**Background**

Heating installers need an angle radiator valve for new radiators and for replacements on existing pipework. It is sold with a hand control. Many householders later take that off and fit a thermostatic head, which is sold separately. The maker is a brass fittings works with some plastics moulding. Its moulding tools can only draw straight.

**Goals**

- Open fully, pass at least 100 l/h of water at 1 kPa pressure drop.
- Shut by hand within two and a half turns and 1 N·m, against 1 bar across the closed valve.
- Stay watertight under pressure with the hand control removed.
- Let the radiator come off without turning the supply pipe.
- Seal at the radiator without hemp or paste.
- Last 10,000 full strokes.

**Constraints**

- Volume 100,000 a year; works cost under 6 euros.
- Heating water to 110 °C and 10 bar; pressure test at 15 bar.
- Inlet: G1/2 female, taking R1/2 pipe ends up to 15 mm long.
- Outlet: G1/2 male, at 90 degrees to the pipe. From the pipe's centre line to the end of the outlet thread is 54 ± 1 mm.
- Thermostatic heads screw on an M30 x 1.5 male thread and push a pin. As the valve shuts, the pin's tip stands 11.5 ± 0.3 mm above the end face of that thread. Pin travel is 2.5 ± 0.2 mm. With the pipes dry, the pin pushes back with at least 12 N when open and 25 to 50 N as the valve shuts.
- Fitters tighten the radiator thread to 30 N·m, and the joint that frees the radiator to 40 N·m.
- Room with the hand control on: 40 mm across, 75 mm along the pipe's line, and 80 mm measured from the end of the outlet thread.
- Mass up to 300 g.

## Design

**What the loads come to**

Pressure is the mild load. At the 15 bar test, a 21.3 mm bore with a 1.75 mm wall sees 1.5 × 21.3 / (2 × 1.75) = 9 MPa. The spanner is the hard one. With a torque factor of 0.17, 30 N·m on the 21 mm radiator thread gives 30 / (0.17 × 0.021) = 8.4 kN. On a G3/4 union, 40 N·m gives 8.9 kN. These forces size the outlet joints.

A hand on the M30 thread is also strong. 1 N·m over a 14.6 mm thread radius and an effective friction of 0.19 gives about 360 N of thrust. The rubber must not take all of that.

**Which way the pin points**

The pin can lie in line with the pipe or in line with the radiator's tail. The cap's top ends up 41 mm from the crossing of the axes. In line with the tail, the valve would reach 54 + 41 = 95 mm from the thread's end, and 80 is allowed. In line with the pipe it reaches 71 mm.

The cap sleeves over the M30 neck. Stacked above the gland, whose top is 33 mm from the crossing, a knob would have only 17 mm of height inside the 75 mm limit. Sleeved, the cap can be 25 mm high, and the valve is 66 mm long when open. The cap is 34 mm across because the union nut begins 19.5 mm from the pin's axis, so its edge clears the nut by 2.5 mm.

**A pin that is pushed, not turned**

A threaded spindle would be simple, but a thermostatic head can't push it. So a 2.96 mm stainless pin slides, and the cap only presses on its tip. The pin need not turn with the cap, which spares the rubber disc from scrubbing on the seat.

The seat is a 9 mm bore with a 0.5 mm chamfer, cut directly in the body. An EPDM disc with a 45 degree cone closes it after 2.5 mm. Fully open, the narrowest gap is 1.8 mm wide at a mean diameter of 8 mm, or 45 mm². With a discharge factor of 0.6, 1 kPa drives 0.6 × 45 mm² × 1.41 m/s = 137 l/h.

The return spring has 1 mm wire, a 6 mm mean diameter and 7 active coils, so its rate is 70,000 / (8 × 6³ × 7) = 5.8 N/mm. Squeezed by 4.5 mm it gives 26 N open, and 41 N as the disc meets the seat.

**Stopping a strong hand**

The cap's boss and six ribs end in one plane. The boss pushes the pin, and after 3.0 mm the ribs land on the brass gland. That squeezes the disc by 0.5 mm past first contact, and further thrust goes into the gland. At 1.5 mm a turn, the stop comes at exactly two turns.

**Watertight without the cap**

Pin, seals and spring form a cartridge that screws into the neck. One O-ring seals it in the body. Another seals the pin on the wet side, so the spring stays dry. A second pin seal and a ring under the gland back up the first pin seal.

The wet pin seal could be held by a loose washer under the spring. At 15 bar, water pushes on the ring's 16 mm² with 24 N, while the open spring gives 26 N. That margin is too thin, so a brass bush is pressed in behind the seal. The carrier's 6 mm hub can't pass the 3 mm guide hole, so pressure can't blow the pin out.

**Freeing the radiator**

A tailpiece screws into the radiator, and a union nut pulls its shoulder against the body. A metal cone seals only when clamped. An O-ring on a nose inside the body's socket seals before the nut is tight, and lets the body swivel to meet the pipe.

At the radiator, an O-ring in a cupped collar is squeezed from 2.7 to 2.1 mm, or 22%, as the rim meets the port. The collar can't be one with the tailpiece: the nut's 22.7 mm hole would pass neither the 27 mm collar nor the 24.3 mm shoulder. So the nut goes on first and the collar is pressed on after it, against a bead.

The bead pushes the collar about 2 mm inside its rim, which twists the ring. In a collar 4 mm high, a thin-ring sum, 8,400 × 2.0 / 6.28 × 2.4 / 7.1, gives some 900 MPa at the edge. Brass would dish, and even 420 stainless, hardened to 35 HRC, is about at its yield there. The collar is therefore of that steel and 5 mm high, which brings the edge to 8,400 × 2.0 / 6.28 × 2.9 / 14.6, or some 530 MPa.

A 14 mm nut would strike this collar before leaving its thread. The nut is 13 mm long, and comes off with 0.7 mm to spare.

**Brass where it pays**

Cutting the body from a block of 30 x 47 x 41 mm would take 0.49 kg of brass, for a valve limited to 0.3 kg. At 100,000 a year, forging dies cost less than those chips. Both axes lie in the parting plane, and only the ends and bores are cut.

The nut is turned from hexagon bar with rounded corners. Its flange bears 151 MPa, and a brass forging yields near 150 MPa, but bar near 250.

Tailpiece, insert, gland, bushes and carrier are turned from CW617N bar. Steel is kept for the pin, collar, spring, washer and clip. The disc is moulded rubber.

The cap is heat-stabilised PA66, good for about 120 °C in lasting heat. PA6 costs slightly less, but is good for only about 100 °C, and the neck can reach 110 °C. A moulded thread would be an undercut for a core that draws straight, and a thread shallow enough to strip off would grip the neck less. So the bore is moulded plain and the thread cut afterwards. O-rings, washer and clip are bought in standard sizes.

**Order of assembly**

1. Press the carrier on the pin and stretch the disc over its barb.
2. Fit the insert's O-ring and feed the pin through from the wet side.
3. From the dry side add the pin seal, bush, spring, washer and clip. The clip sits 1.6 mm above the insert's top, within reach of its applicator.
4. Fit the gland with its seal, bush and O-ring, and screw it in.
5. Screw the cartridge into the body; gauge the pin and air-test.
6. Slide the nut over the tailpiece's thread, press on the collar with retaining compound, and add both O-rings.
7. Join the union, then screw the cap on until it touches the pin.

**Check against the brief**

- Flow: 137 l/h by calculation against 100; to be tested.
- Hand shutting: two turns of the two and a half allowed, met. An estimated 100 N on the pin needs about 0.3 N·m; torque and tightness at 1 bar are to be tested.
- Watertight without the cap: provided for by two pin seals; to be tested.
- Radiator removal: met, by the union. With the nut off, the nose draws 5.2 mm out of the body, and the pipe stays still.
- Radiator joint without hemp: to be tested. The seam between collar and tailpiece relies on the press fit and retaining compound.
- 10,000 strokes: to be tested, as is the disc's hold on its barb.
- 10 bar and the 15 bar test: stress is low, 9 MPa of some 150; sealing is to be tested.
- 110 °C: not yet shown for the cap's PA66, with about 120 − 110 = 10 °C in hand. That leaves little to spare, so the chosen grade's rating must be confirmed, and the grip of its thread is to be tested after long heating at 110 °C. The EPDM must be peroxide-cured, which is good for about 150 °C.
- Inlet: met, G1/2 and 16 mm deep for 15 mm pipe ends. Outlet: met, G1/2 at 90 degrees and 54 mm, within 54 ± 1.
- Head thread: met, M30 x 1.5. Closing height: 11.5 mm nominal, its ± 0.3 mm to be gauged on each valve, as the seat's depth in the body counts too.
- Pin travel: nominally right; the tolerances of insert, carrier, disc and seat must still be added up against ± 0.2 mm. The tip stands 14.0 mm above the neck's end when open and 11.5 mm as the disc meets the seat, and 14.0 − 11.5 = 2.5 mm. The cap pushes on to 3.0 mm to squeeze the disc, but the brief's travel is for a thermostatic head, which replaces the cap.
- Pin force, dry: the spring gives 26 N open, against at least 12, and 41 N at shutting, against 25 to 50. The last 9 N must cover its tolerance and the friction of two seals, so both are to be measured before this counts as met.
- Tightening: the nut's flange bears on 59 mm² at 151 MPa, and the collar on 48 mm² at 175 MPa. Nut and tailpiece are of brass bar, which yields near 250 MPa. The tailpiece's waist sees 8,400 / 89 = 94 MPa of pull, or some 120 with the twist, and the forged body's face 8,900 / 98 = 91 MPa of some 150. The collar's edge sees some 530 MPa of the 900 or so that its steel can take. Met by calculation; both torques are to be tested.
- Room: 34 x 66 x 71 mm of 40 x 75 x 80, met.
- Mass: 266 g of 300, met.
- Cost: not costed; the parts and assembly must be priced against the 6 euros before release. The forged body, plain moulding core, standard seals and sparing use of steel serve it.

design.py (build123d, millimetres) builds the pieces and their assembly, and ends with product, the parts list, where each made piece names the folder of its shop programs. Its other words: bodies: what moves as one, the first standing still; joins: how the copies of a body hold; joints: a tree, each at 0 in the pose drawn; after: joints that move first; holds_by: the pair that keeps a setting, or hand, or load; stops: copies that meet at the end of a range; followers: pushed along until they touch; springs: their two ends; order: each copy with the way it comes from, and how far; show: about six seconds of the product at work; stands: false if it is held, hung or bolted down; mounted: what a wall, door or bench holds; comes_out: pulls right out; yearly: how many are made in a year; spec: the ratings, loads, sizes and flows of such a product; turn: leaves its place by turning; lead: screwed in along its way.

FILE: design.py
"""Angle radiator valve, DN 15, thermostatic type with a hand cap."""
from math import ceil, copysign, cos, radians, sin, tan

from build123d import *


# Threads
G12, G34, G_PITCH = 20.955, 26.441, 1.814  # ISO 228: G1/2 at inlet and tail, G3/4 at the union
G_DEPTH, G_ANGLE, G_CHAMFER, G_RELIEF = 0.64 * G_PITCH, 55, 1.2, 3
G_ROOT = 0.3  # the rounded root and crest of the tail's thread are flats
NECK_D, NECK_PITCH, M_ANGLE = 30, 1.5, 60  # M30 x 1.5 for a thermostatic head
NECK_DEPTH, NECK_ROOT, NECK_START = 0.95, 0.25, 15.5  # ISO 965 class 6g
CREST_UNDER, ROOT_OVER = 0.15, 0.05  # on diameter: crests of neck and tail, root in the cap
INSERT_D, GLAND_D, FINE_PITCH, FINE_RELIEF = 18, 12, 1, 1.6  # M18 x 1 and M12 x 1
INSERT_CORE, GLAND_CORE = INSERT_D - FINE_PITCH, GLAND_D - FINE_PITCH
RELIEF_OVER = 0.3  # an inside relief is this much wider than its thread
EDGE, DRILL_POINT, OVER_CORNERS = 0.3, 0.3, 1.16  # broken edge; point and hexagon as shares of their size

# O-rings: bore, cord
RADIATOR_RING = 18.4, 2.7  # size R14; a face seal, pushed into its cup and squeezed by the port of the radiator
UNION_RING, INSERT_RING, GLAND_RING, PIN_RING = (17, 2), (13.5, 1.5), (10, 1.5), (3, 1.5)
WIDE_GROOVE, NARROW_GROOVE, GROOVE_LAND, PLAY = 2.6, 2, 1.2, 0.1  # for cords of 2 and 1.5

# Body: z along the pin, the outlet toward -y
AXIS_HEIGHT, BRANCH_D, FLARE, SPIGOT_ROOT = 54, 23, 2.5, 18.5
NECK_TOP, SPIGOT_FACE = 22, 26
INLET_FACE, INLET_THREAD = -25, 13  # with its relief it takes the longest R1/2 pipe end of ISO 7-1, 15 long
BARREL_TOP_D, BARREL_FOOT_D, BARREL_END, BLEND = 23.5, 25, 13.3, 1.5
FLARE_END, NECK_FOOT = 15.6, 16.5
INLET_AF, INLET_CORNER, THROAT = 26, 1.5, 1
SEAT_D, SEAT_Z, SEAT_LAND, CHAMBER_D, CHAMBER_TOP = 9, -6.5, 0.5, 16, 12.4
PORT_D, PORT_END, PORT_TOP, PASSAGE_D, PASSAGE_END = 12, 5.3, 10.5, 18, 13.5
SOCKET_D, SOCKET_DEPTH = 20.5, 5.5

# Union nut
NUT_AF, NUT_CORNER, NUT_LENGTH, NUT_Z = 30, 4, 13, 21.5  # short enough to back off clear of the collar
NUT_FACE_D, NUT_CROWN_D, NUT_CROWN, NUT_CROWN_RADIUS, NUT_BLEND = 27.8, 34, 1.7, 6, 1  # the blend comes from polishing
NUT_FLANGE, NUT_HOLE, NUT_CORE = 3, 22.7, 24.5  # the hole passes the tail's bead; the core is the tap drill size of G3/4

# Tailpiece and collar
TAIL_THREAD, THREAD_START, SHANK_D = 8, -1.5, 21.5
NOTCHES, NOTCH_DEPTH, NOTCH_START = 42, 0.35, 2  # in the crests, to grip hemp or tape
COLLAR_D, COLLAR_Z, COLLAR_HEIGHT, COLLAR_CHAMFER = 27, 9.3, 5, 0.6
COLLAR_BORE, COLLAR_GRIP, COLLAR_LEAD = 20.9, 0.05, 0.2  # it passes the thread, and is pressed on with retaining compound
BEAD_D, BEAD_HEIGHT, BEAD_ROOT = 22.5, 0.9, 0.1  # at the shank's foot, sunk in the collar, which bears on it
CUP_D, CUP_DEPTH, CUP_EDGE, WAIST_D = 25, 2.1, 0.15, 18.4  # the ring fills 80 % of it when the rim seats on the radiator
SHOULDER_D, NOSE_LENGTH, TAIL_BORE = 24.3, 5.2, 15
KEY_AF, KEY_LENGTH = 12.1, 12  # socket for an ISO 2936 key of 12

# Cap
CAP_D, SERRATIONS, SERRATION_DEPTH, CAP_TURN = 34, 90, 0.4, -6.7
RIM_D, CROWN_D, RECESS_D, RECESS_DEPTH = 32, 16.6, 13.8, 0.6
SIGN_RADIUS, SIGN_STROKE, SIGN_RAISE, SIGN_ROUND, SIGN_LENGTH, SIGN_CROSS = 12.3, 0.8, 0.4, 0.2, 3.9, 4.6
ARROW_BASE, ARROW_TIP, ARROW_WIDTH = 53, 66.5, 3  # degrees each side of the middle; width of a head
CAP_HEIGHT, SKIRT_HEIGHT, CAP_DRAFT, CAP_WALL = 25, 19, 1, 2.4
CAP_THREAD, CAP_BORE, CAP_ROOT = 9, 28.6, 0.3  # M30 x 1.5, cut into the plain moulded bore
BOSS_D, BOSS_Z, RIBS, RIB_WIDTH, CAP_FILLET = 4, 20, 6, 1.3, 1.2

# Insert, gland, spindle and spring
STROKE, CLOSING = 2.5, 11.5  # closing dimension of M30 x 1.5 heads: neck face to pin tip as the disc meets the seat
OVERTRAVEL = 0.5  # the disc is then squeezed so far, until the cap's ribs land on the gland
INSERT_AF, INSERT_HEAD, INSERT_LENGTH, INSERT_THREAD = 19, 3.5, 16, 7.5
GUIDE_D, GUIDE_LENGTH, POCKET_D = 3, 2.4, 7.5
PIN_SEAL_D, PIN_SEAL_DEPTH, LEAD_IN = 5.4, 2.2, 0.4  # open counterbores, each closed by a pressed bush
BUSH_D, BUSH_GRIP, BUSH_LENGTH = 7, 0.06, 1.5
GLAND_AF, GLAND_LENGTH, GLAND_SEAL_D, GLAND_SEAL_DEPTH, GLAND_POCKET, GLAND_HOLE = 14, 6.5, 12.5, 2.2, 2.5, 3.1
PIN_D, PEG_D, PEG_GRIP, PEG_LENGTH, PEG_HOLE = 2.96, 2.5, 0.08, 5, 4.8  # the knurled peg bears on the floor of its hole
HUB_D, FLANGE_RIM, FLANGE_ROOT, STUD_D, BARB_D, BARB_TIP_D, BARB_LENGTH = 6, 1, 2.5, 4, 6.8, 3, 2.4
DISC_D, DISC_HOLE, DISC_RIM, DISC_HEIGHT, DISC_PINCH = 12, 3.7, 1.5, 4, 0.4  # pinched between barb and flange
SPRING_D, SPRING_WIRE, SPRING_COILS, SPRING_FREE, SPRING_FITTED = 7, 1, 7, 19, 14.5
WASHER_BORE, WASHER_D, WASHER_T = 3.2, 7, 0.5  # ISO 7089 M3
CLIP_BORE, CLIP_D, CLIP_T = 2.3, 6, 0.6  # DIN 6799 2.3

# Stations along the pin, from the outlet's axis, with the valve open
STOP_Z = NECK_TOP - INSERT_LENGTH
BUSH_Z = STOP_Z + GUIDE_LENGTH + PIN_SEAL_DEPTH
PIN_Z = STOP_Z + PEG_LENGTH - PEG_HOLE
SPRING_Z = BUSH_Z + BUSH_LENGTH  # the lower bush holds its seal against the water and seats the spring
CLIP_Z = SPRING_Z + SPRING_FITTED + WASHER_T  # clear of the insert's top, for the clip's applicator
GLAND_Z = NECK_TOP + INSERT_HEAD
GLAND_HEAD = CLOSING - OVERTRAVEL - INSERT_HEAD
TIP_Z = NECK_TOP + CLOSING + STROKE
CAP_Z = TIP_Z - BOSS_Z
DISC_Z = SEAT_Z + DISC_RIM + (DISC_D - SEAT_D) / 2 - SEAT_LAND + STROKE


def revolved(contour, plane=Plane.XY):
    """Revolves a list of (diameter, z) about the plane's z. A third number is the radius of an arc to that point."""
    points = [(p[0] / 2, p[1]) for p in contour]
    with BuildPart() as solid:
        with BuildSketch(Plane.XZ):
            with BuildLine():
                for a, b, given in zip(points, points[1:], contour[1:]):
                    if len(given) > 2:
                        RadiusArc(a, b, given[2])
                    else:
                        Line(a, b)
                Polyline(*dict.fromkeys([points[-1], (0, points[-1][1]), (0, points[0][1]), points[0]]))
            make_face()
        revolve(axis=Axis.Z)
    return plane * solid.part


def rod(d, z0, z1):
    return Solid.make_cylinder(d / 2, z1 - z0, Plane.XY.offset(z0))


def outside_groove(d, z0, z1):
    return rod(2 * d + NECK_D, z0, z1) - rod(d, z0, z1)


def hexagon(across_flats, z0, z1, corner=0, turn=0):
    with BuildPart() as prism:
        with BuildSketch(Plane.XY.offset(z1)) as outline:
            RegularPolygon(across_flats / 2, 6, major_radius=False, rotation=turn)
            if corner:
                fillet(outline.vertices(), corner)
        extrude(amount=z0 - z1)
    return prism.part


def hexagon_chamfer(across_flats, z):
    """The 30 degree chamfer of a hexagon whose top is at z."""
    face, corners = 0.95 * across_flats, OVER_CORNERS * across_flats
    return [(face, z), (corners, z - (corners - face) / 2 * tan(radians(30)))]


def polar(radius, angle):
    return radius * cos(radians(angle)), radius * sin(radians(angle))


def thread_groove(root_d, depth, root, pitch, angle, z0, z1):
    """The turns of a thread's groove, from z0 until it is clear of z1. An inside thread has a negative depth."""
    floor, rise = root_d / 2, depth + copysign(0.05, depth)
    mouth = root / 2 + abs(rise) * tan(radians(angle / 2))
    with BuildPart() as turn:
        with BuildLine():
            Helix(pitch, pitch, floor)
        with BuildSketch(Plane.XZ):
            Polygon((floor, root / 2), (floor, -root / 2), (floor + rise, -mouth), (floor + rise, mouth), align=None)
        sweep(is_frenet=True)
    return [Pos(Z=z0 + k * pitch) * turn.part for k in range(ceil((z1 - z0) / pitch + 0.5))]


OUTLET = Plane(origin=(0, 0, 0), x_dir=(1, 0, 0), z_dir=(0, -1, 0))
INLET_FLOOR, SOCKET_FLOOR = INLET_FACE + INLET_THREAD + G_RELIEF, SPIGOT_FACE - SOCKET_DEPTH
BARREL = [(BARREL_FOOT_D, -BARREL_END), (BARREL_TOP_D, BARREL_END)]
BRANCH = [(BRANCH_D, 0), (BRANCH_D, SPIGOT_ROOT - FLARE), (G34 - 1, SPIGOT_ROOT - EDGE, FLARE)]
NECK_CREST = NECK_D - CREST_UNDER
NECK = [(NECK_D - 2, NECK_TOP), (NECK_CREST, NECK_TOP - 1), (NECK_CREST, NECK_FOOT),
        (BARREL_TOP_D + 3, FLARE_END), (BARREL_TOP_D, BARREL_END, -FLARE)]
INLET_END = [(INLET_AF - 1, INLET_FACE), (INLET_AF + 4, INLET_FACE + 1.5), (INLET_AF + 4, -NECK_FOOT),
             (BARREL_FOOT_D + 3, -FLARE_END), (BARREL_FOOT_D, -BARREL_END, FLARE)]
SPIGOT = [(G34 - 2 * G_CHAMFER, SPIGOT_FACE), (G34, SPIGOT_FACE - G_CHAMFER), (G34, SPIGOT_ROOT + 0.2), BRANCH[-1][:2]]
NECK_BORE = [(INSERT_D + 0.4, NECK_TOP), (INSERT_D, NECK_TOP - 0.2), (INSERT_D, CHAMBER_TOP),
             (INSERT_CORE, CHAMBER_TOP), (CHAMBER_D, CHAMBER_TOP - 1.1), (CHAMBER_D, SEAT_Z),
             (SEAT_D + 2 * SEAT_LAND, SEAT_Z), (SEAT_D, SEAT_Z - SEAT_LAND)]
INLET_BORE = [(G12 + 2 * EDGE, INLET_FACE), (G12, INLET_FACE + EDGE), (G12, INLET_FLOOR),
              (SEAT_D + 2 * THROAT, INLET_FLOOR), (SEAT_D, INLET_FLOOR + THROAT)]
OUTLET_BORE = [(SOCKET_D + 0.8, SPIGOT_FACE), (SOCKET_D, SPIGOT_FACE - 0.9), (SOCKET_D, SOCKET_FLOOR),
               (PASSAGE_D, SOCKET_FLOOR), (PASSAGE_D, PASSAGE_END), (PORT_D, PORT_TOP), (PORT_D, PORT_END)]
NECK_RELIEF = INSERT_D + RELIEF_OVER, CHAMBER_TOP, CHAMBER_TOP + FINE_RELIEF
INLET_RELIEF = G12 + RELIEF_OVER, INLET_FLOOR - G_RELIEF, INLET_FLOOR


def body_outside():
    with BuildPart() as body:
        add(revolved(BARREL))
        add(revolved(BRANCH, OUTLET))
        fillet(body.edges(Select.NEW).filter_by(GeomType.BSPLINE), BLEND)
        add(revolved(NECK))
        add(revolved(SPIGOT, OUTLET))
        add(hexagon(INLET_AF, INLET_FACE, -BARREL_END, INLET_CORNER, turn=30) & revolved(INLET_END))
    return body.part


def make_body():
    with BuildPart() as body:
        add(body_outside())
        add(revolved(NECK_BORE), mode=Mode.SUBTRACT)
        add(revolved(INLET_BORE), mode=Mode.SUBTRACT)
        add(rod(SEAT_D, INLET_FLOOR, SEAT_Z), mode=Mode.SUBTRACT)
        add(revolved(OUTLET_BORE + [(0, PORT_END - DRILL_POINT * PORT_D)], OUTLET), mode=Mode.SUBTRACT)
        add([rod(*NECK_RELIEF), rod(*INLET_RELIEF)], mode=Mode.SUBTRACT)
        for turn in thread_groove(NECK_D - 2 * NECK_DEPTH, NECK_DEPTH, NECK_ROOT, NECK_PITCH, M_ANGLE, NECK_START, NECK_TOP):
            add(turn, mode=Mode.SUBTRACT)
    return body.part


NUT_OUTSIDE = [(NUT_FACE_D, NUT_LENGTH), (NUT_CROWN_D, NUT_LENGTH - NUT_CROWN, NUT_CROWN_RADIUS),
               (NUT_CROWN_D, NUT_CROWN), (NUT_FACE_D, 0, NUT_CROWN_RADIUS)]
NUT_THREAD_END = NUT_FLANGE + G_RELIEF  # the thread runs out, so the wall stays thick at the flange
NUT_BORE = [(G34 + 2 * EDGE, NUT_LENGTH), (G34, NUT_LENGTH - EDGE), (G34, NUT_THREAD_END), (NUT_CORE, NUT_THREAD_END),
            (NUT_CORE, NUT_FLANGE), (NUT_HOLE, NUT_FLANGE), (NUT_HOLE, 0)]


def make_union_nut():
    with BuildPart() as nut:
        add(hexagon(NUT_AF, 0, NUT_LENGTH, NUT_CORNER))
        add(revolved(NUT_OUTSIDE), mode=Mode.INTERSECT)
        fillet(nut.edges().filter_by(GeomType.BSPLINE), NUT_BLEND)
        add(revolved(NUT_BORE), mode=Mode.SUBTRACT)
    return nut.part


UNION_Z, SHOULDER_Z = AXIS_HEIGHT - SPIGOT_FACE, NUT_Z + NUT_FLANGE
TAIL_LENGTH, NOSE_D = UNION_Z + NOSE_LENGTH, SOCKET_D - PLAY
CUP_Z, COLLAR_TOP, TAIL_CREST = COLLAR_Z + CUP_DEPTH, COLLAR_Z + COLLAR_HEIGHT, G12 - CREST_UNDER
BEAD_Z, COLLAR_SEAT = COLLAR_TOP - BEAD_HEIGHT, COLLAR_BORE + COLLAR_GRIP
WAIST = WAIST_D, TAIL_THREAD, CUP_Z  # its upper wall is the inner part of the cup's floor
SHANK = SHANK_D, COLLAR_TOP, SHOULDER_Z
UNION_GROOVE = UNION_RING[0] + 0.3, UNION_Z + GROOVE_LAND, UNION_Z + GROOVE_LAND + WIDE_GROOVE
TAIL_FRONT = [(G12 - 2 * G_CHAMFER, 0), (TAIL_CREST, G_CHAMFER), (TAIL_CREST, CUP_Z), (COLLAR_SEAT, CUP_Z + COLLAR_LEAD),
              (COLLAR_SEAT, BEAD_Z), (BEAD_D, BEAD_Z), (BEAD_D, SHOULDER_Z), (SHOULDER_D, SHOULDER_Z), (SHOULDER_D, UNION_Z)]
TAIL_NOSE = [(NOSE_D - 0.8, TAIL_LENGTH), (NOSE_D, TAIL_LENGTH - 0.7), (NOSE_D, UNION_Z), (SHOULDER_D, UNION_Z)]
TAIL_INSIDE = [(TAIL_BORE + 1, 0), (TAIL_BORE, 0.5), (TAIL_BORE, TAIL_LENGTH - KEY_LENGTH - 1), (KEY_AF, TAIL_LENGTH - KEY_LENGTH)]
KEY_MOUTH = [(TAIL_BORE, TAIL_LENGTH), (KEY_AF, TAIL_LENGTH - 0.7)]


def make_tailpiece():
    with BuildPart() as tail:
        add([revolved(TAIL_FRONT), revolved(TAIL_NOSE)])
        add([outside_groove(*WAIST), outside_groove(*SHANK), outside_groove(*UNION_GROOVE)], mode=Mode.SUBTRACT)
        for turn in thread_groove(G12 - 2 * G_DEPTH, G_DEPTH, G_ROOT, G_PITCH, G_ANGLE, THREAD_START, TAIL_THREAD):
            add(turn, mode=Mode.SUBTRACT)
        with BuildSketch(Plane.XY.offset(NOTCH_START)):
            with PolarLocations(TAIL_CREST / 2 - NOTCH_DEPTH, NOTCHES):
                Polygon((0, 0), (0.5, -0.5), (0.5, 0.5), align=None)
        extrude(amount=TAIL_THREAD - NOTCH_START + 0.5, mode=Mode.SUBTRACT)
        add([revolved(TAIL_INSIDE), revolved(KEY_MOUTH)], mode=Mode.SUBTRACT)
        add(hexagon(KEY_AF, 0, TAIL_LENGTH), mode=Mode.SUBTRACT)
    return tail.part


COLLAR_OUTSIDE = [(COLLAR_D - 2 * EDGE, 0), (COLLAR_D, EDGE), (COLLAR_D, COLLAR_HEIGHT - COLLAR_CHAMFER),
                  (COLLAR_D - 2 * COLLAR_CHAMFER, COLLAR_HEIGHT)]
LEDGE = COLLAR_HEIGHT - BEAD_HEIGHT
COLLAR_CUP = [(CUP_D + 2 * CUP_EDGE, 0), (CUP_D, CUP_EDGE), (CUP_D, CUP_DEPTH)]
COLLAR_BACK = [(BEAD_D + PLAY, COLLAR_HEIGHT), (BEAD_D + PLAY, LEDGE), (COLLAR_BORE + 2 * BEAD_ROOT, LEDGE),
               (COLLAR_BORE, LEDGE - BEAD_ROOT), (COLLAR_BORE, CUP_DEPTH)]


def make_collar():
    with BuildPart() as collar:
        add(revolved(COLLAR_OUTSIDE))
        add(revolved(COLLAR_CUP + COLLAR_BACK[::-1]), mode=Mode.SUBTRACT)
    return collar.part


def seal_bore(z, way):
    """The counterbore for a pin seal, with its lead-in, from its mouth at z."""
    return [(PIN_SEAL_D + 0.5, z), (PIN_SEAL_D, z + way * LEAD_IN), (PIN_SEAL_D, z + way * PIN_SEAL_DEPTH)]


LAND_D, THREAD_TOP = CHAMBER_D - PLAY, INSERT_HEAD - GLAND_SEAL_DEPTH
THREAD_FLOOR = INSERT_HEAD - GLAND_LENGTH - FINE_PITCH / 2 - FINE_RELIEF
POCKET_FLOOR, SEAL_MOUTH = SPRING_Z - NECK_TOP, BUSH_Z - NECK_TOP
INSERT_GROOVE = INSERT_RING[0] + 0.1, GROOVE_LAND - INSERT_LENGTH, GROOVE_LAND - INSERT_LENGTH + NARROW_GROOVE
INSERT_UNDERCUT = INSERT_D - 1.5 * FINE_PITCH, -FINE_RELIEF, 0
INSERT_RELIEF = GLAND_D + RELIEF_OVER, THREAD_FLOOR, THREAD_FLOOR + FINE_RELIEF
INSERT_SHANK = [(LAND_D - 2 * EDGE, -INSERT_LENGTH), (LAND_D, EDGE - INSERT_LENGTH), (LAND_D, -INSERT_THREAD - 1),
                (INSERT_D, -INSERT_THREAD), (INSERT_D, 0)]
INSERT_BORE = [(GLAND_SEAL_D + 0.4, INSERT_HEAD), (GLAND_SEAL_D, INSERT_HEAD - 0.4), (GLAND_SEAL_D, THREAD_TOP),
               (GLAND_D, THREAD_TOP - 0.25), (GLAND_D, THREAD_FLOOR), (POCKET_D, THREAD_FLOOR),
               (POCKET_D, POCKET_FLOOR + EDGE), (BUSH_D, POCKET_FLOOR), (BUSH_D, SEAL_MOUTH), *seal_bore(SEAL_MOUTH, -1)]


def hexagon_head(across_flats, height):
    return hexagon(across_flats, 0, height) & revolved(hexagon_chamfer(across_flats, height) + [(OVER_CORNERS * across_flats, 0)])


def make_insert():
    with BuildPart() as insert:
        add([hexagon_head(INSERT_AF, INSERT_HEAD), revolved(INSERT_SHANK)])
        add([outside_groove(*INSERT_GROOVE), outside_groove(*INSERT_UNDERCUT)], mode=Mode.SUBTRACT)
        add(revolved(INSERT_BORE), mode=Mode.SUBTRACT)
        add(rod(*INSERT_RELIEF), mode=Mode.SUBTRACT)
        Hole(GUIDE_D / 2)
    return insert.part


GLAND_GROOVE = GLAND_RING[0] + 0.2, -NARROW_GROOVE, 0
BUSH_FLOOR = GLAND_POCKET + BUSH_LENGTH
GLAND_SHANK = [(GLAND_D - 1.4, -GLAND_LENGTH), (GLAND_D, 0.7 - GLAND_LENGTH), (GLAND_D, 0)]
GLAND_BORE = [(POCKET_D + 2 * EDGE, -GLAND_LENGTH), (POCKET_D, EDGE - GLAND_LENGTH), (POCKET_D, GLAND_POCKET - EDGE),
              (BUSH_D, GLAND_POCKET), (BUSH_D, BUSH_FLOOR), *seal_bore(BUSH_FLOOR, 1)]


def make_gland():
    with BuildPart() as gland:
        add([hexagon_head(GLAND_AF, GLAND_HEAD), revolved(GLAND_SHANK)])
        add(outside_groove(*GLAND_GROOVE), mode=Mode.SUBTRACT)
        add(revolved(GLAND_BORE), mode=Mode.SUBTRACT)
        Hole(GLAND_HOLE / 2)
    return gland.part


BUSH = [(BUSH_D - EDGE, BUSH_LENGTH), (BUSH_D + BUSH_GRIP, BUSH_LENGTH - EDGE), (BUSH_D + BUSH_GRIP, 0)]


def make_seal_bush():
    with BuildPart() as bush:
        add(revolved(BUSH))
        Hole(WASHER_BORE / 2)
    return bush.part


PIN_TOP = TIP_Z - PIN_Z
PIN_GROOVE = CLIP_BORE, CLIP_Z - PIN_Z - PLAY, CLIP_Z - PIN_Z + CLIP_T

PIN_PEG = [(PEG_D - 0.2, -PEG_LENGTH), (PEG_D + PEG_GRIP, 0.5 - PEG_LENGTH), (PEG_D + PEG_GRIP, 0), (PIN_D, 0)]
PIN_TIP = [(PIN_D - 2 * EDGE, PIN_TOP), (PIN_D, PIN_TOP - EDGE, EDGE)]


def make_pin():
    with BuildPart() as pin:
        add(revolved(PIN_TIP + PIN_PEG[::-1]))
        add(outside_groove(*PIN_GROOVE), mode=Mode.SUBTRACT)
    return pin.part


BACK_Z = DISC_Z - STOP_Z

BARB_Z = BACK_Z - DISC_HEIGHT + DISC_PINCH
CARRIER_HUB = [(HUB_D - 2 * EDGE, 0), (HUB_D, -EDGE), (HUB_D, BACK_Z + FLANGE_ROOT), (DISC_D, BACK_Z + FLANGE_RIM), (DISC_D, BACK_Z)]
CARRIER_NOSE = [(BARB_TIP_D, BARB_Z - BARB_LENGTH), (BARB_D, BARB_Z - EDGE), (BARB_D, BACK_Z)]
CARRIER_NECK = STUD_D, BARB_Z, BACK_Z


def make_disc_carrier():
    with BuildPart() as carrier:
        add([revolved(CARRIER_HUB), revolved(CARRIER_NOSE)])
        add(outside_groove(*CARRIER_NECK), mode=Mode.SUBTRACT)
        Hole(PEG_D / 2, PEG_HOLE)
    return carrier.part


def make_sealing_disc():
    with BuildPart() as disc:
        add(revolved([(DISC_D, 0), (DISC_D, -DISC_RIM), (DISC_D - 2 * (DISC_HEIGHT - DISC_RIM), -DISC_HEIGHT)]))
        Hole(DISC_HOLE / 2)
    return disc.part


SLOPE = (CAP_HEIGHT - SKIRT_HEIGHT) / (RIM_D - CROWN_D)  # for each mm of diameter
CEILING, EAVES_D, CAP_MAJOR = CAP_HEIGHT - RECESS_DEPTH - CAP_WALL, CAP_BORE - 0.5, NECK_D + ROOT_OVER
CAP_INSIDE = [(NECK_D + 0.4, 0), (CAP_BORE, 0.8), (EAVES_D, CEILING - SLOPE * (EAVES_D - CROWN_D)), (CROWN_D, CEILING)]


def cap_face(rise=0):
    return revolved([(CAP_D + 1, 0), (CAP_D + 1, SKIRT_HEIGHT + rise), (RIM_D, SKIRT_HEIGHT + rise), (CROWN_D, CAP_HEIGHT + rise)])


def cap_signs():
    """The raised double arrow, with the marks for more and less at its ends."""
    with BuildPart() as signs:
        with BuildSketch():
            SlotArc(CenterArc((0, 0), SIGN_RADIUS, 90 - ARROW_BASE, 2 * ARROW_BASE, mode=Mode.PRIVATE), SIGN_STROKE)
            Polygon(polar(SIGN_RADIUS, 90 - ARROW_TIP), polar(SIGN_RADIUS + ARROW_WIDTH / 2, 90 - ARROW_BASE),
                    polar(SIGN_RADIUS - ARROW_WIDTH / 2, 90 - ARROW_BASE), align=None)
            mirror(about=Plane.YZ)
            with Locations((-SIGN_RADIUS, 0), (SIGN_RADIUS, 0)):
                Rectangle(SIGN_LENGTH, SIGN_STROKE)
            with Locations((-SIGN_RADIUS, 0)):
                Rectangle(SIGN_STROKE, SIGN_CROSS)
        extrude(amount=CAP_HEIGHT)
        add(cap_face(SIGN_RAISE), mode=Mode.INTERSECT)
        fillet(signs.faces().filter_by(GeomType.CONE).edges(), SIGN_ROUND)
    return signs.part


def cap_outside():
    with BuildPart() as cap:
        for z in (0, CAP_HEIGHT):
            shrunk = 1 - 2 * z * tan(radians(CAP_DRAFT)) / CAP_D
            with BuildSketch(Plane.XY.offset(z)):
                Polygon(*[polar(shrunk * (CAP_D / 2 - k % 2 * SERRATION_DEPTH), 90 + k * 180 / SERRATIONS)
                          for k in range(2 * SERRATIONS)], align=None)
        loft(ruled=True)
        add(cap_face(), mode=Mode.INTERSECT)
        add(cap_signs())
        add(revolved([(RECESS_D, CAP_HEIGHT), (RECESS_D - 0.1, CAP_HEIGHT - RECESS_DEPTH)]), mode=Mode.SUBTRACT)
    return cap.part


def cap_hollow():
    """The room inside the cap as moulded, less the boss that meets the pin and its ribs."""
    with BuildPart() as hollow:
        add(revolved(CAP_INSIDE))
        fillet(hollow.edges().filter_by(GeomType.CIRCLE).sort_by(Axis.Z)[-2:], CAP_FILLET)
        with BuildSketch(Plane.XY.offset(BOSS_Z)):
            Circle(BOSS_D / 2)
            with PolarLocations(0, RIBS):
                Rectangle(CAP_BORE / 2, RIB_WIDTH, align=(Align.MIN, Align.CENTER))
        extrude(amount=CAP_HEIGHT - BOSS_Z, mode=Mode.SUBTRACT)
    return hollow.part


def make_cap():
    with BuildPart() as cap:
        add(cap_outside())
        add(cap_hollow(), mode=Mode.SUBTRACT)
        start = (NECK_START - CAP_Z + NECK_PITCH * (CAP_TURN + 180) / 360) % NECK_PITCH - NECK_PITCH  # in step with the neck's thread
        for turn in thread_groove(CAP_MAJOR, (EAVES_D - CAP_MAJOR) / 2, CAP_ROOT, NECK_PITCH, M_ANGLE, start, CAP_THREAD):
            add(turn, mode=Mode.SUBTRACT)
    return cap.part


def make_spring():
    with BuildPart() as spring:
        add(rod(SPRING_D, 0, SPRING_FITTED))
        Hole(SPRING_D / 2 - SPRING_WIRE)
    return spring.part


def make_washer():
    with BuildPart() as washer:
        add(rod(WASHER_D, 0, WASHER_T))
        Hole(WASHER_BORE / 2)
    return washer.part


def make_clip():
    with BuildPart() as clip:
        with BuildSketch():
            Circle(CLIP_D / 2)
            Circle(CLIP_BORE / 2, mode=Mode.SUBTRACT)
            Rectangle(CLIP_D, 0.85 * CLIP_BORE, align=(Align.MIN, Align.CENTER), mode=Mode.SUBTRACT)
        extrude(amount=CLIP_T)
    return clip.part


def make_o_ring(bore, cord):
    with BuildPart() as ring:
        Torus((bore + cord) / 2, cord / 2)
    return ring.part


def on_pin(z, turn=0):
    """A place on the pin's axis, z from the outlet's axis toward the cap."""
    return Location((0, -z, AXIS_HEIGHT), (90, 0, turn))


def middle(groove):
    return (groove[1] + groove[2]) / 2


if __name__ == "__main__":
    bush, pin_ring = make_seal_bush(), make_o_ring(*PIN_RING)
    assembly = Compound(children=[
        on_pin(0) * make_body(),  # Body-1
        Location((0, 0, NUT_Z)) * make_union_nut(),  # Union nut-1
        Location((0, 0, 0)) * make_tailpiece(),  # Tailpiece-1
        Location((0, 0, COLLAR_Z)) * make_collar(),  # Collar-1
        Location((0, 0, TAIL_THREAD + RADIATOR_RING[1] / 2)) * make_o_ring(*RADIATOR_RING),  # Radiator O-ring-1
        Location((0, 0, middle(UNION_GROOVE))) * make_o_ring(*UNION_RING),  # Union O-ring-1
        on_pin(NECK_TOP) * make_insert(),  # Insert-1
        on_pin(NECK_TOP + middle(INSERT_GROOVE)) * make_o_ring(*INSERT_RING),  # Insert O-ring-1
        on_pin(GLAND_Z) * make_gland(),  # Gland-1
        on_pin(GLAND_Z + middle(GLAND_GROOVE)) * make_o_ring(*GLAND_RING),  # Gland O-ring-1
        on_pin(BUSH_Z - PIN_SEAL_DEPTH + PIN_RING[1] / 2) * pin_ring,  # Pin O-ring-1
        on_pin(GLAND_Z + BUSH_FLOOR + PIN_SEAL_DEPTH - PIN_RING[1] / 2) * pin_ring,  # Pin O-ring-2
        on_pin(GLAND_Z + GLAND_POCKET) * bush,  # Seal bush-1
        on_pin(SPRING_Z) * Rot(X=180) * bush,  # Seal bush-2
        on_pin(PIN_Z) * make_pin(),  # Pin-1
        on_pin(STOP_Z) * make_disc_carrier(),  # Disc carrier-1
        on_pin(DISC_Z) * make_sealing_disc(),  # Sealing disc-1
        on_pin(SPRING_Z) * make_spring(),  # Return spring-1
        on_pin(CLIP_Z - WASHER_T) * make_washer(),  # Washer-1
        on_pin(CLIP_Z) * make_clip(),  # Clip-1
        on_pin(CAP_Z, CAP_TURN) * make_cap(),  # Cap-1
    ])


def thread(male, d, pitch, z0, z1):
    return {"male": male, "d": d, "pitch": pitch, "from": [0, 0, z0], "to": [0, 0, z1]}


def o_ring(size):
    return {"bought": f"ORING {size[0]}x{size[1]}", "material": "rubber EPDM", "finish": "black rubber"}


def point(z):
    return [0, -z, AXIS_HEIGHT]


TRAVEL = STROKE + OVERTRAVEL
SHUT, OFF = 360 * TRAVEL / NECK_PITCH, -360 * (NECK_TOP - CAP_Z + 0.5) / NECK_PITCH
UNDONE = 360 * (NUT_Z + NUT_LENGTH - UNION_Z + 0.3) / G_PITCH
CAP_SIDE, WET_SIDE, BELOW, ABOVE = [0, -1, 0], [0, 1, 0], [0, 0, -1], [0, 0, 1]

product = {
    "name": "Angle radiator valve DN 15",
    "yearly": 100000,
    "pieces": {
        "Body": {"folder": "body", "material": "brass CW617N", "finish": "chrome", "threads": [
            thread(True, NECK_D, NECK_PITCH, NECK_TOP, NECK_FOOT),
            thread(False, INSERT_D, FINE_PITCH, NECK_TOP, NECK_RELIEF[2]),
            thread(False, G12, G_PITCH, INLET_FACE, INLET_RELIEF[1]),
            {"male": True, "d": G34, "pitch": G_PITCH, "from": [0, -SPIGOT_FACE, 0], "to": [0, -SPIGOT_ROOT, 0]}]},
        "Union nut": {"folder": "union_nut", "material": "brass CW617N", "finish": "chrome",
                      "threads": [thread(False, G34, G_PITCH, NUT_LENGTH, NUT_THREAD_END)]},
        "Tailpiece": {"folder": "tailpiece", "material": "brass CW617N", "finish": "nickel",
                      "threads": [thread(True, G12, G_PITCH, 0, TAIL_THREAD)]},
        "Collar": {"folder": "collar", "material": "stainless steel 420", "finish": "stainless steel"},  # it takes the whole tightening force
        "Insert": {"folder": "insert", "material": "brass CW617N", "finish": "brass", "threads": [
            thread(True, INSERT_D, FINE_PITCH, -INSERT_THREAD, -FINE_RELIEF),
            thread(False, GLAND_D, FINE_PITCH, THREAD_TOP, INSERT_RELIEF[2])]},
        "Gland": {"folder": "gland", "material": "brass CW617N", "finish": "brass",
                  "threads": [thread(True, GLAND_D, FINE_PITCH, -GLAND_LENGTH, -NARROW_GROOVE)]},
        "Seal bush": {"folder": "seal_bush", "material": "brass CW617N", "finish": "brass"},
        "Pin": {"folder": "pin", "material": "stainless steel 303", "finish": "stainless steel"},
        "Disc carrier": {"folder": "disc_carrier", "material": "brass CW617N", "finish": "brass"},
        "Sealing disc": {"folder": "sealing_disc", "material": "rubber EPDM", "finish": "black rubber"},
        "Return spring": {"folder": "return_spring", "material": "stainless spring steel 301", "finish": "stainless steel"},
        "Cap": {"folder": "cap", "material": "PA66", "finish": "white plastic",  # heat-stabilised, as it sits on hot brass
                "threads": [thread(False, NECK_D, NECK_PITCH, 0, CAP_THREAD)]},
        "Washer": {"bought": "ISO7089 M3", "material": "stainless steel 304", "finish": "stainless steel"},
        "Clip": {"bought": "DIN6799 2.3", "material": "stainless spring steel 301", "finish": "stainless steel"},
        "Radiator O-ring": o_ring(RADIATOR_RING),
        "Union O-ring": o_ring(UNION_RING),
        "Insert O-ring": o_ring(INSERT_RING),
        "Gland O-ring": o_ring(GLAND_RING),
        "Pin O-ring": o_ring(PIN_RING),
    },
    "bodies": {"valve": ["Body-1"], "cap": ["Cap-1"], "nut": ["Union nut-1"],
               "tail": ["Tailpiece-1", "Collar-1", "Radiator O-ring-1", "Union O-ring-1"],
               "spindle": ["Pin-1", "Disc carrier-1", "Sealing disc-1", "Washer-1", "Clip-1"]},
    "joins": [["Seal bush-1", "Gland-1", "press"], ["Seal bush-2", "Insert-1", "press"],
              ["Disc carrier-1", "Pin-1", "press"], ["Collar-1", "Tailpiece-1", "press"],
              ["Sealing disc-1", "Disc carrier-1", "snap"], ["Clip-1", "Pin-1", "snap"]],
    "joints": [
        {"name": "turn", "type": "screw", "on": "valve", "moves": "cap", "at": point(NECK_TOP), "axis": WET_SIDE,
         "pitch": NECK_PITCH, "range": [OFF, SHUT], "comes_out": True, "holds_by": ["Cap-1", "Body-1"]},
        {"name": "stroke", "type": "slide", "on": "valve", "moves": "spindle", "at": point(STOP_Z), "axis": WET_SIDE,
         "range": [0, TRAVEL]},
        {"name": "union", "type": "screw", "on": "valve", "moves": "nut", "at": [0, 0, UNION_Z], "axis": BELOW,
         "pitch": G_PITCH, "range": [0, UNDONE], "comes_out": True, "holds_by": ["Union nut-1", "Tailpiece-1"]},
        {"name": "swivel", "type": "turn-slide", "on": "valve", "moves": "tail", "at": [0, 0, UNION_Z], "axis": BELOW,
         "range": {"slide": [0, NOSE_LENGTH + 1], "turn": [-180, 180]}, "after": {"union": UNDONE}, "comes_out": True,
         "holds_by": ["Union nut-1", "Tailpiece-1"]}],
    "followers": [{"joint": "stroke", "between": ["Pin-1", "Cap-1"], "toward": -1}],
    "stops": [{"joint": "stroke", "at": 0, "between": ["Disc carrier-1", "Insert-1"]},
              {"joint": "stroke", "at": TRAVEL, "between": ["Sealing disc-1", "Body-1"]},
              {"joint": "turn", "at": SHUT, "between": ["Cap-1", "Gland-1"]},
              {"joint": "union", "at": 0, "between": ["Union nut-1", "Tailpiece-1"]},
              {"joint": "swivel.slide", "at": 0, "between": ["Tailpiece-1", "Body-1"]}],
    "springs": [{"copy": "Return spring-1", "from": ["valve", point(SPRING_Z)], "to": ["spindle", point(SPRING_Z + SPRING_FITTED)]}],
    "order": [
        {"put": ["Body-1"]},
        {"group": "spindle", "steps": [
            {"put": ["Pin-1"]},
            {"put": ["Disc carrier-1"], "from": WET_SIDE, "travel": 8},
            {"put": ["Sealing disc-1"], "from": WET_SIDE, "travel": 8}]},
        {"group": "sealed gland", "steps": [
            {"put": ["Gland-1"]},
            {"put": ["Pin O-ring-2"], "from": WET_SIDE, "travel": 14},
            {"put": ["Seal bush-1"], "from": WET_SIDE, "travel": 12},
            {"put": ["Gland O-ring-1"], "from": WET_SIDE, "travel": 8}]},
        {"group": "cartridge", "steps": [
            {"put": ["Insert-1"]},
            {"put": ["Insert O-ring-1"], "from": WET_SIDE, "travel": 6},
            {"put": ["@spindle"], "from": WET_SIDE, "travel": 32},
            {"put": ["Pin O-ring-1"], "from": CAP_SIDE, "travel": 29},  # it passes the clip's groove unsqueezed
            {"put": ["Seal bush-2"], "from": CAP_SIDE, "travel": 27},
            {"put": ["Return spring-1"], "from": CAP_SIDE, "travel": 26},
            {"put": ["Washer-1"], "from": CAP_SIDE, "travel": 12},
            {"put": ["Clip-1"], "from": [-1, 0, 0], "travel": 16},
            {"put": ["@sealed gland"], "from": CAP_SIDE, "travel": 18}]},
        {"put": ["@cartridge"], "from": CAP_SIDE, "travel": 34},
        {"group": "union", "steps": [
            {"put": ["Tailpiece-1"]},
            {"put": ["Union nut-1"], "from": BELOW, "travel": 38},
            {"put": ["Collar-1"], "from": BELOW, "travel": 16},
            {"put": ["Radiator O-ring-1"], "from": BELOW, "travel": 12},
            {"put": ["Union O-ring-1"], "from": ABOVE, "travel": 8}]},
        {"put": ["@union"], "from": BELOW, "travel": 12},
        {"put": ["Cap-1"], "from": CAP_SIDE, "travel": 22, "lead": NECK_PITCH, "at": point(NECK_TOP)}],
    "show": [{"move": {"turn": SHUT}, "seconds": 3}, {"move": {"turn": 0}, "seconds": 3}],
    "stands": False,
    "mounted": ["Body-1"],  # the pipe holds the body, and the radiator also holds the tailpiece
    "spec": {
        "hot": {"Body-1": 110},
        "size": [CAP_D, 66, 71], "grams": 266,
        "mates": [["Body-1", "G1/2"], ["Body-1", "M30x1.5"], ["Tailpiece-1", "G1/2"]],
        "loads": [{"in": "Body-1", "bar": 10}, {"in": "Tailpiece-1", "bar": 10},
                  {"joint": "turn", "newton_metres": 1},
                  {"on": "Cap-1", "newtons": 360, "way": CAP_SIDE, "at": point(TIP_Z)}],  # the thrust at that torque, most of it on the gland
        "work": [{"drive": "turn", "by": "finger", "out": "stroke", "travel": TRAVEL, "newtons": 80}],
        "flows": [{"of": "water", "bar": 10, "in": point(INLET_FACE + 2), "out": [0, 0, 2],
                   "open": {"turn": 0}, "shut": {"turn": SHUT}}]},
}
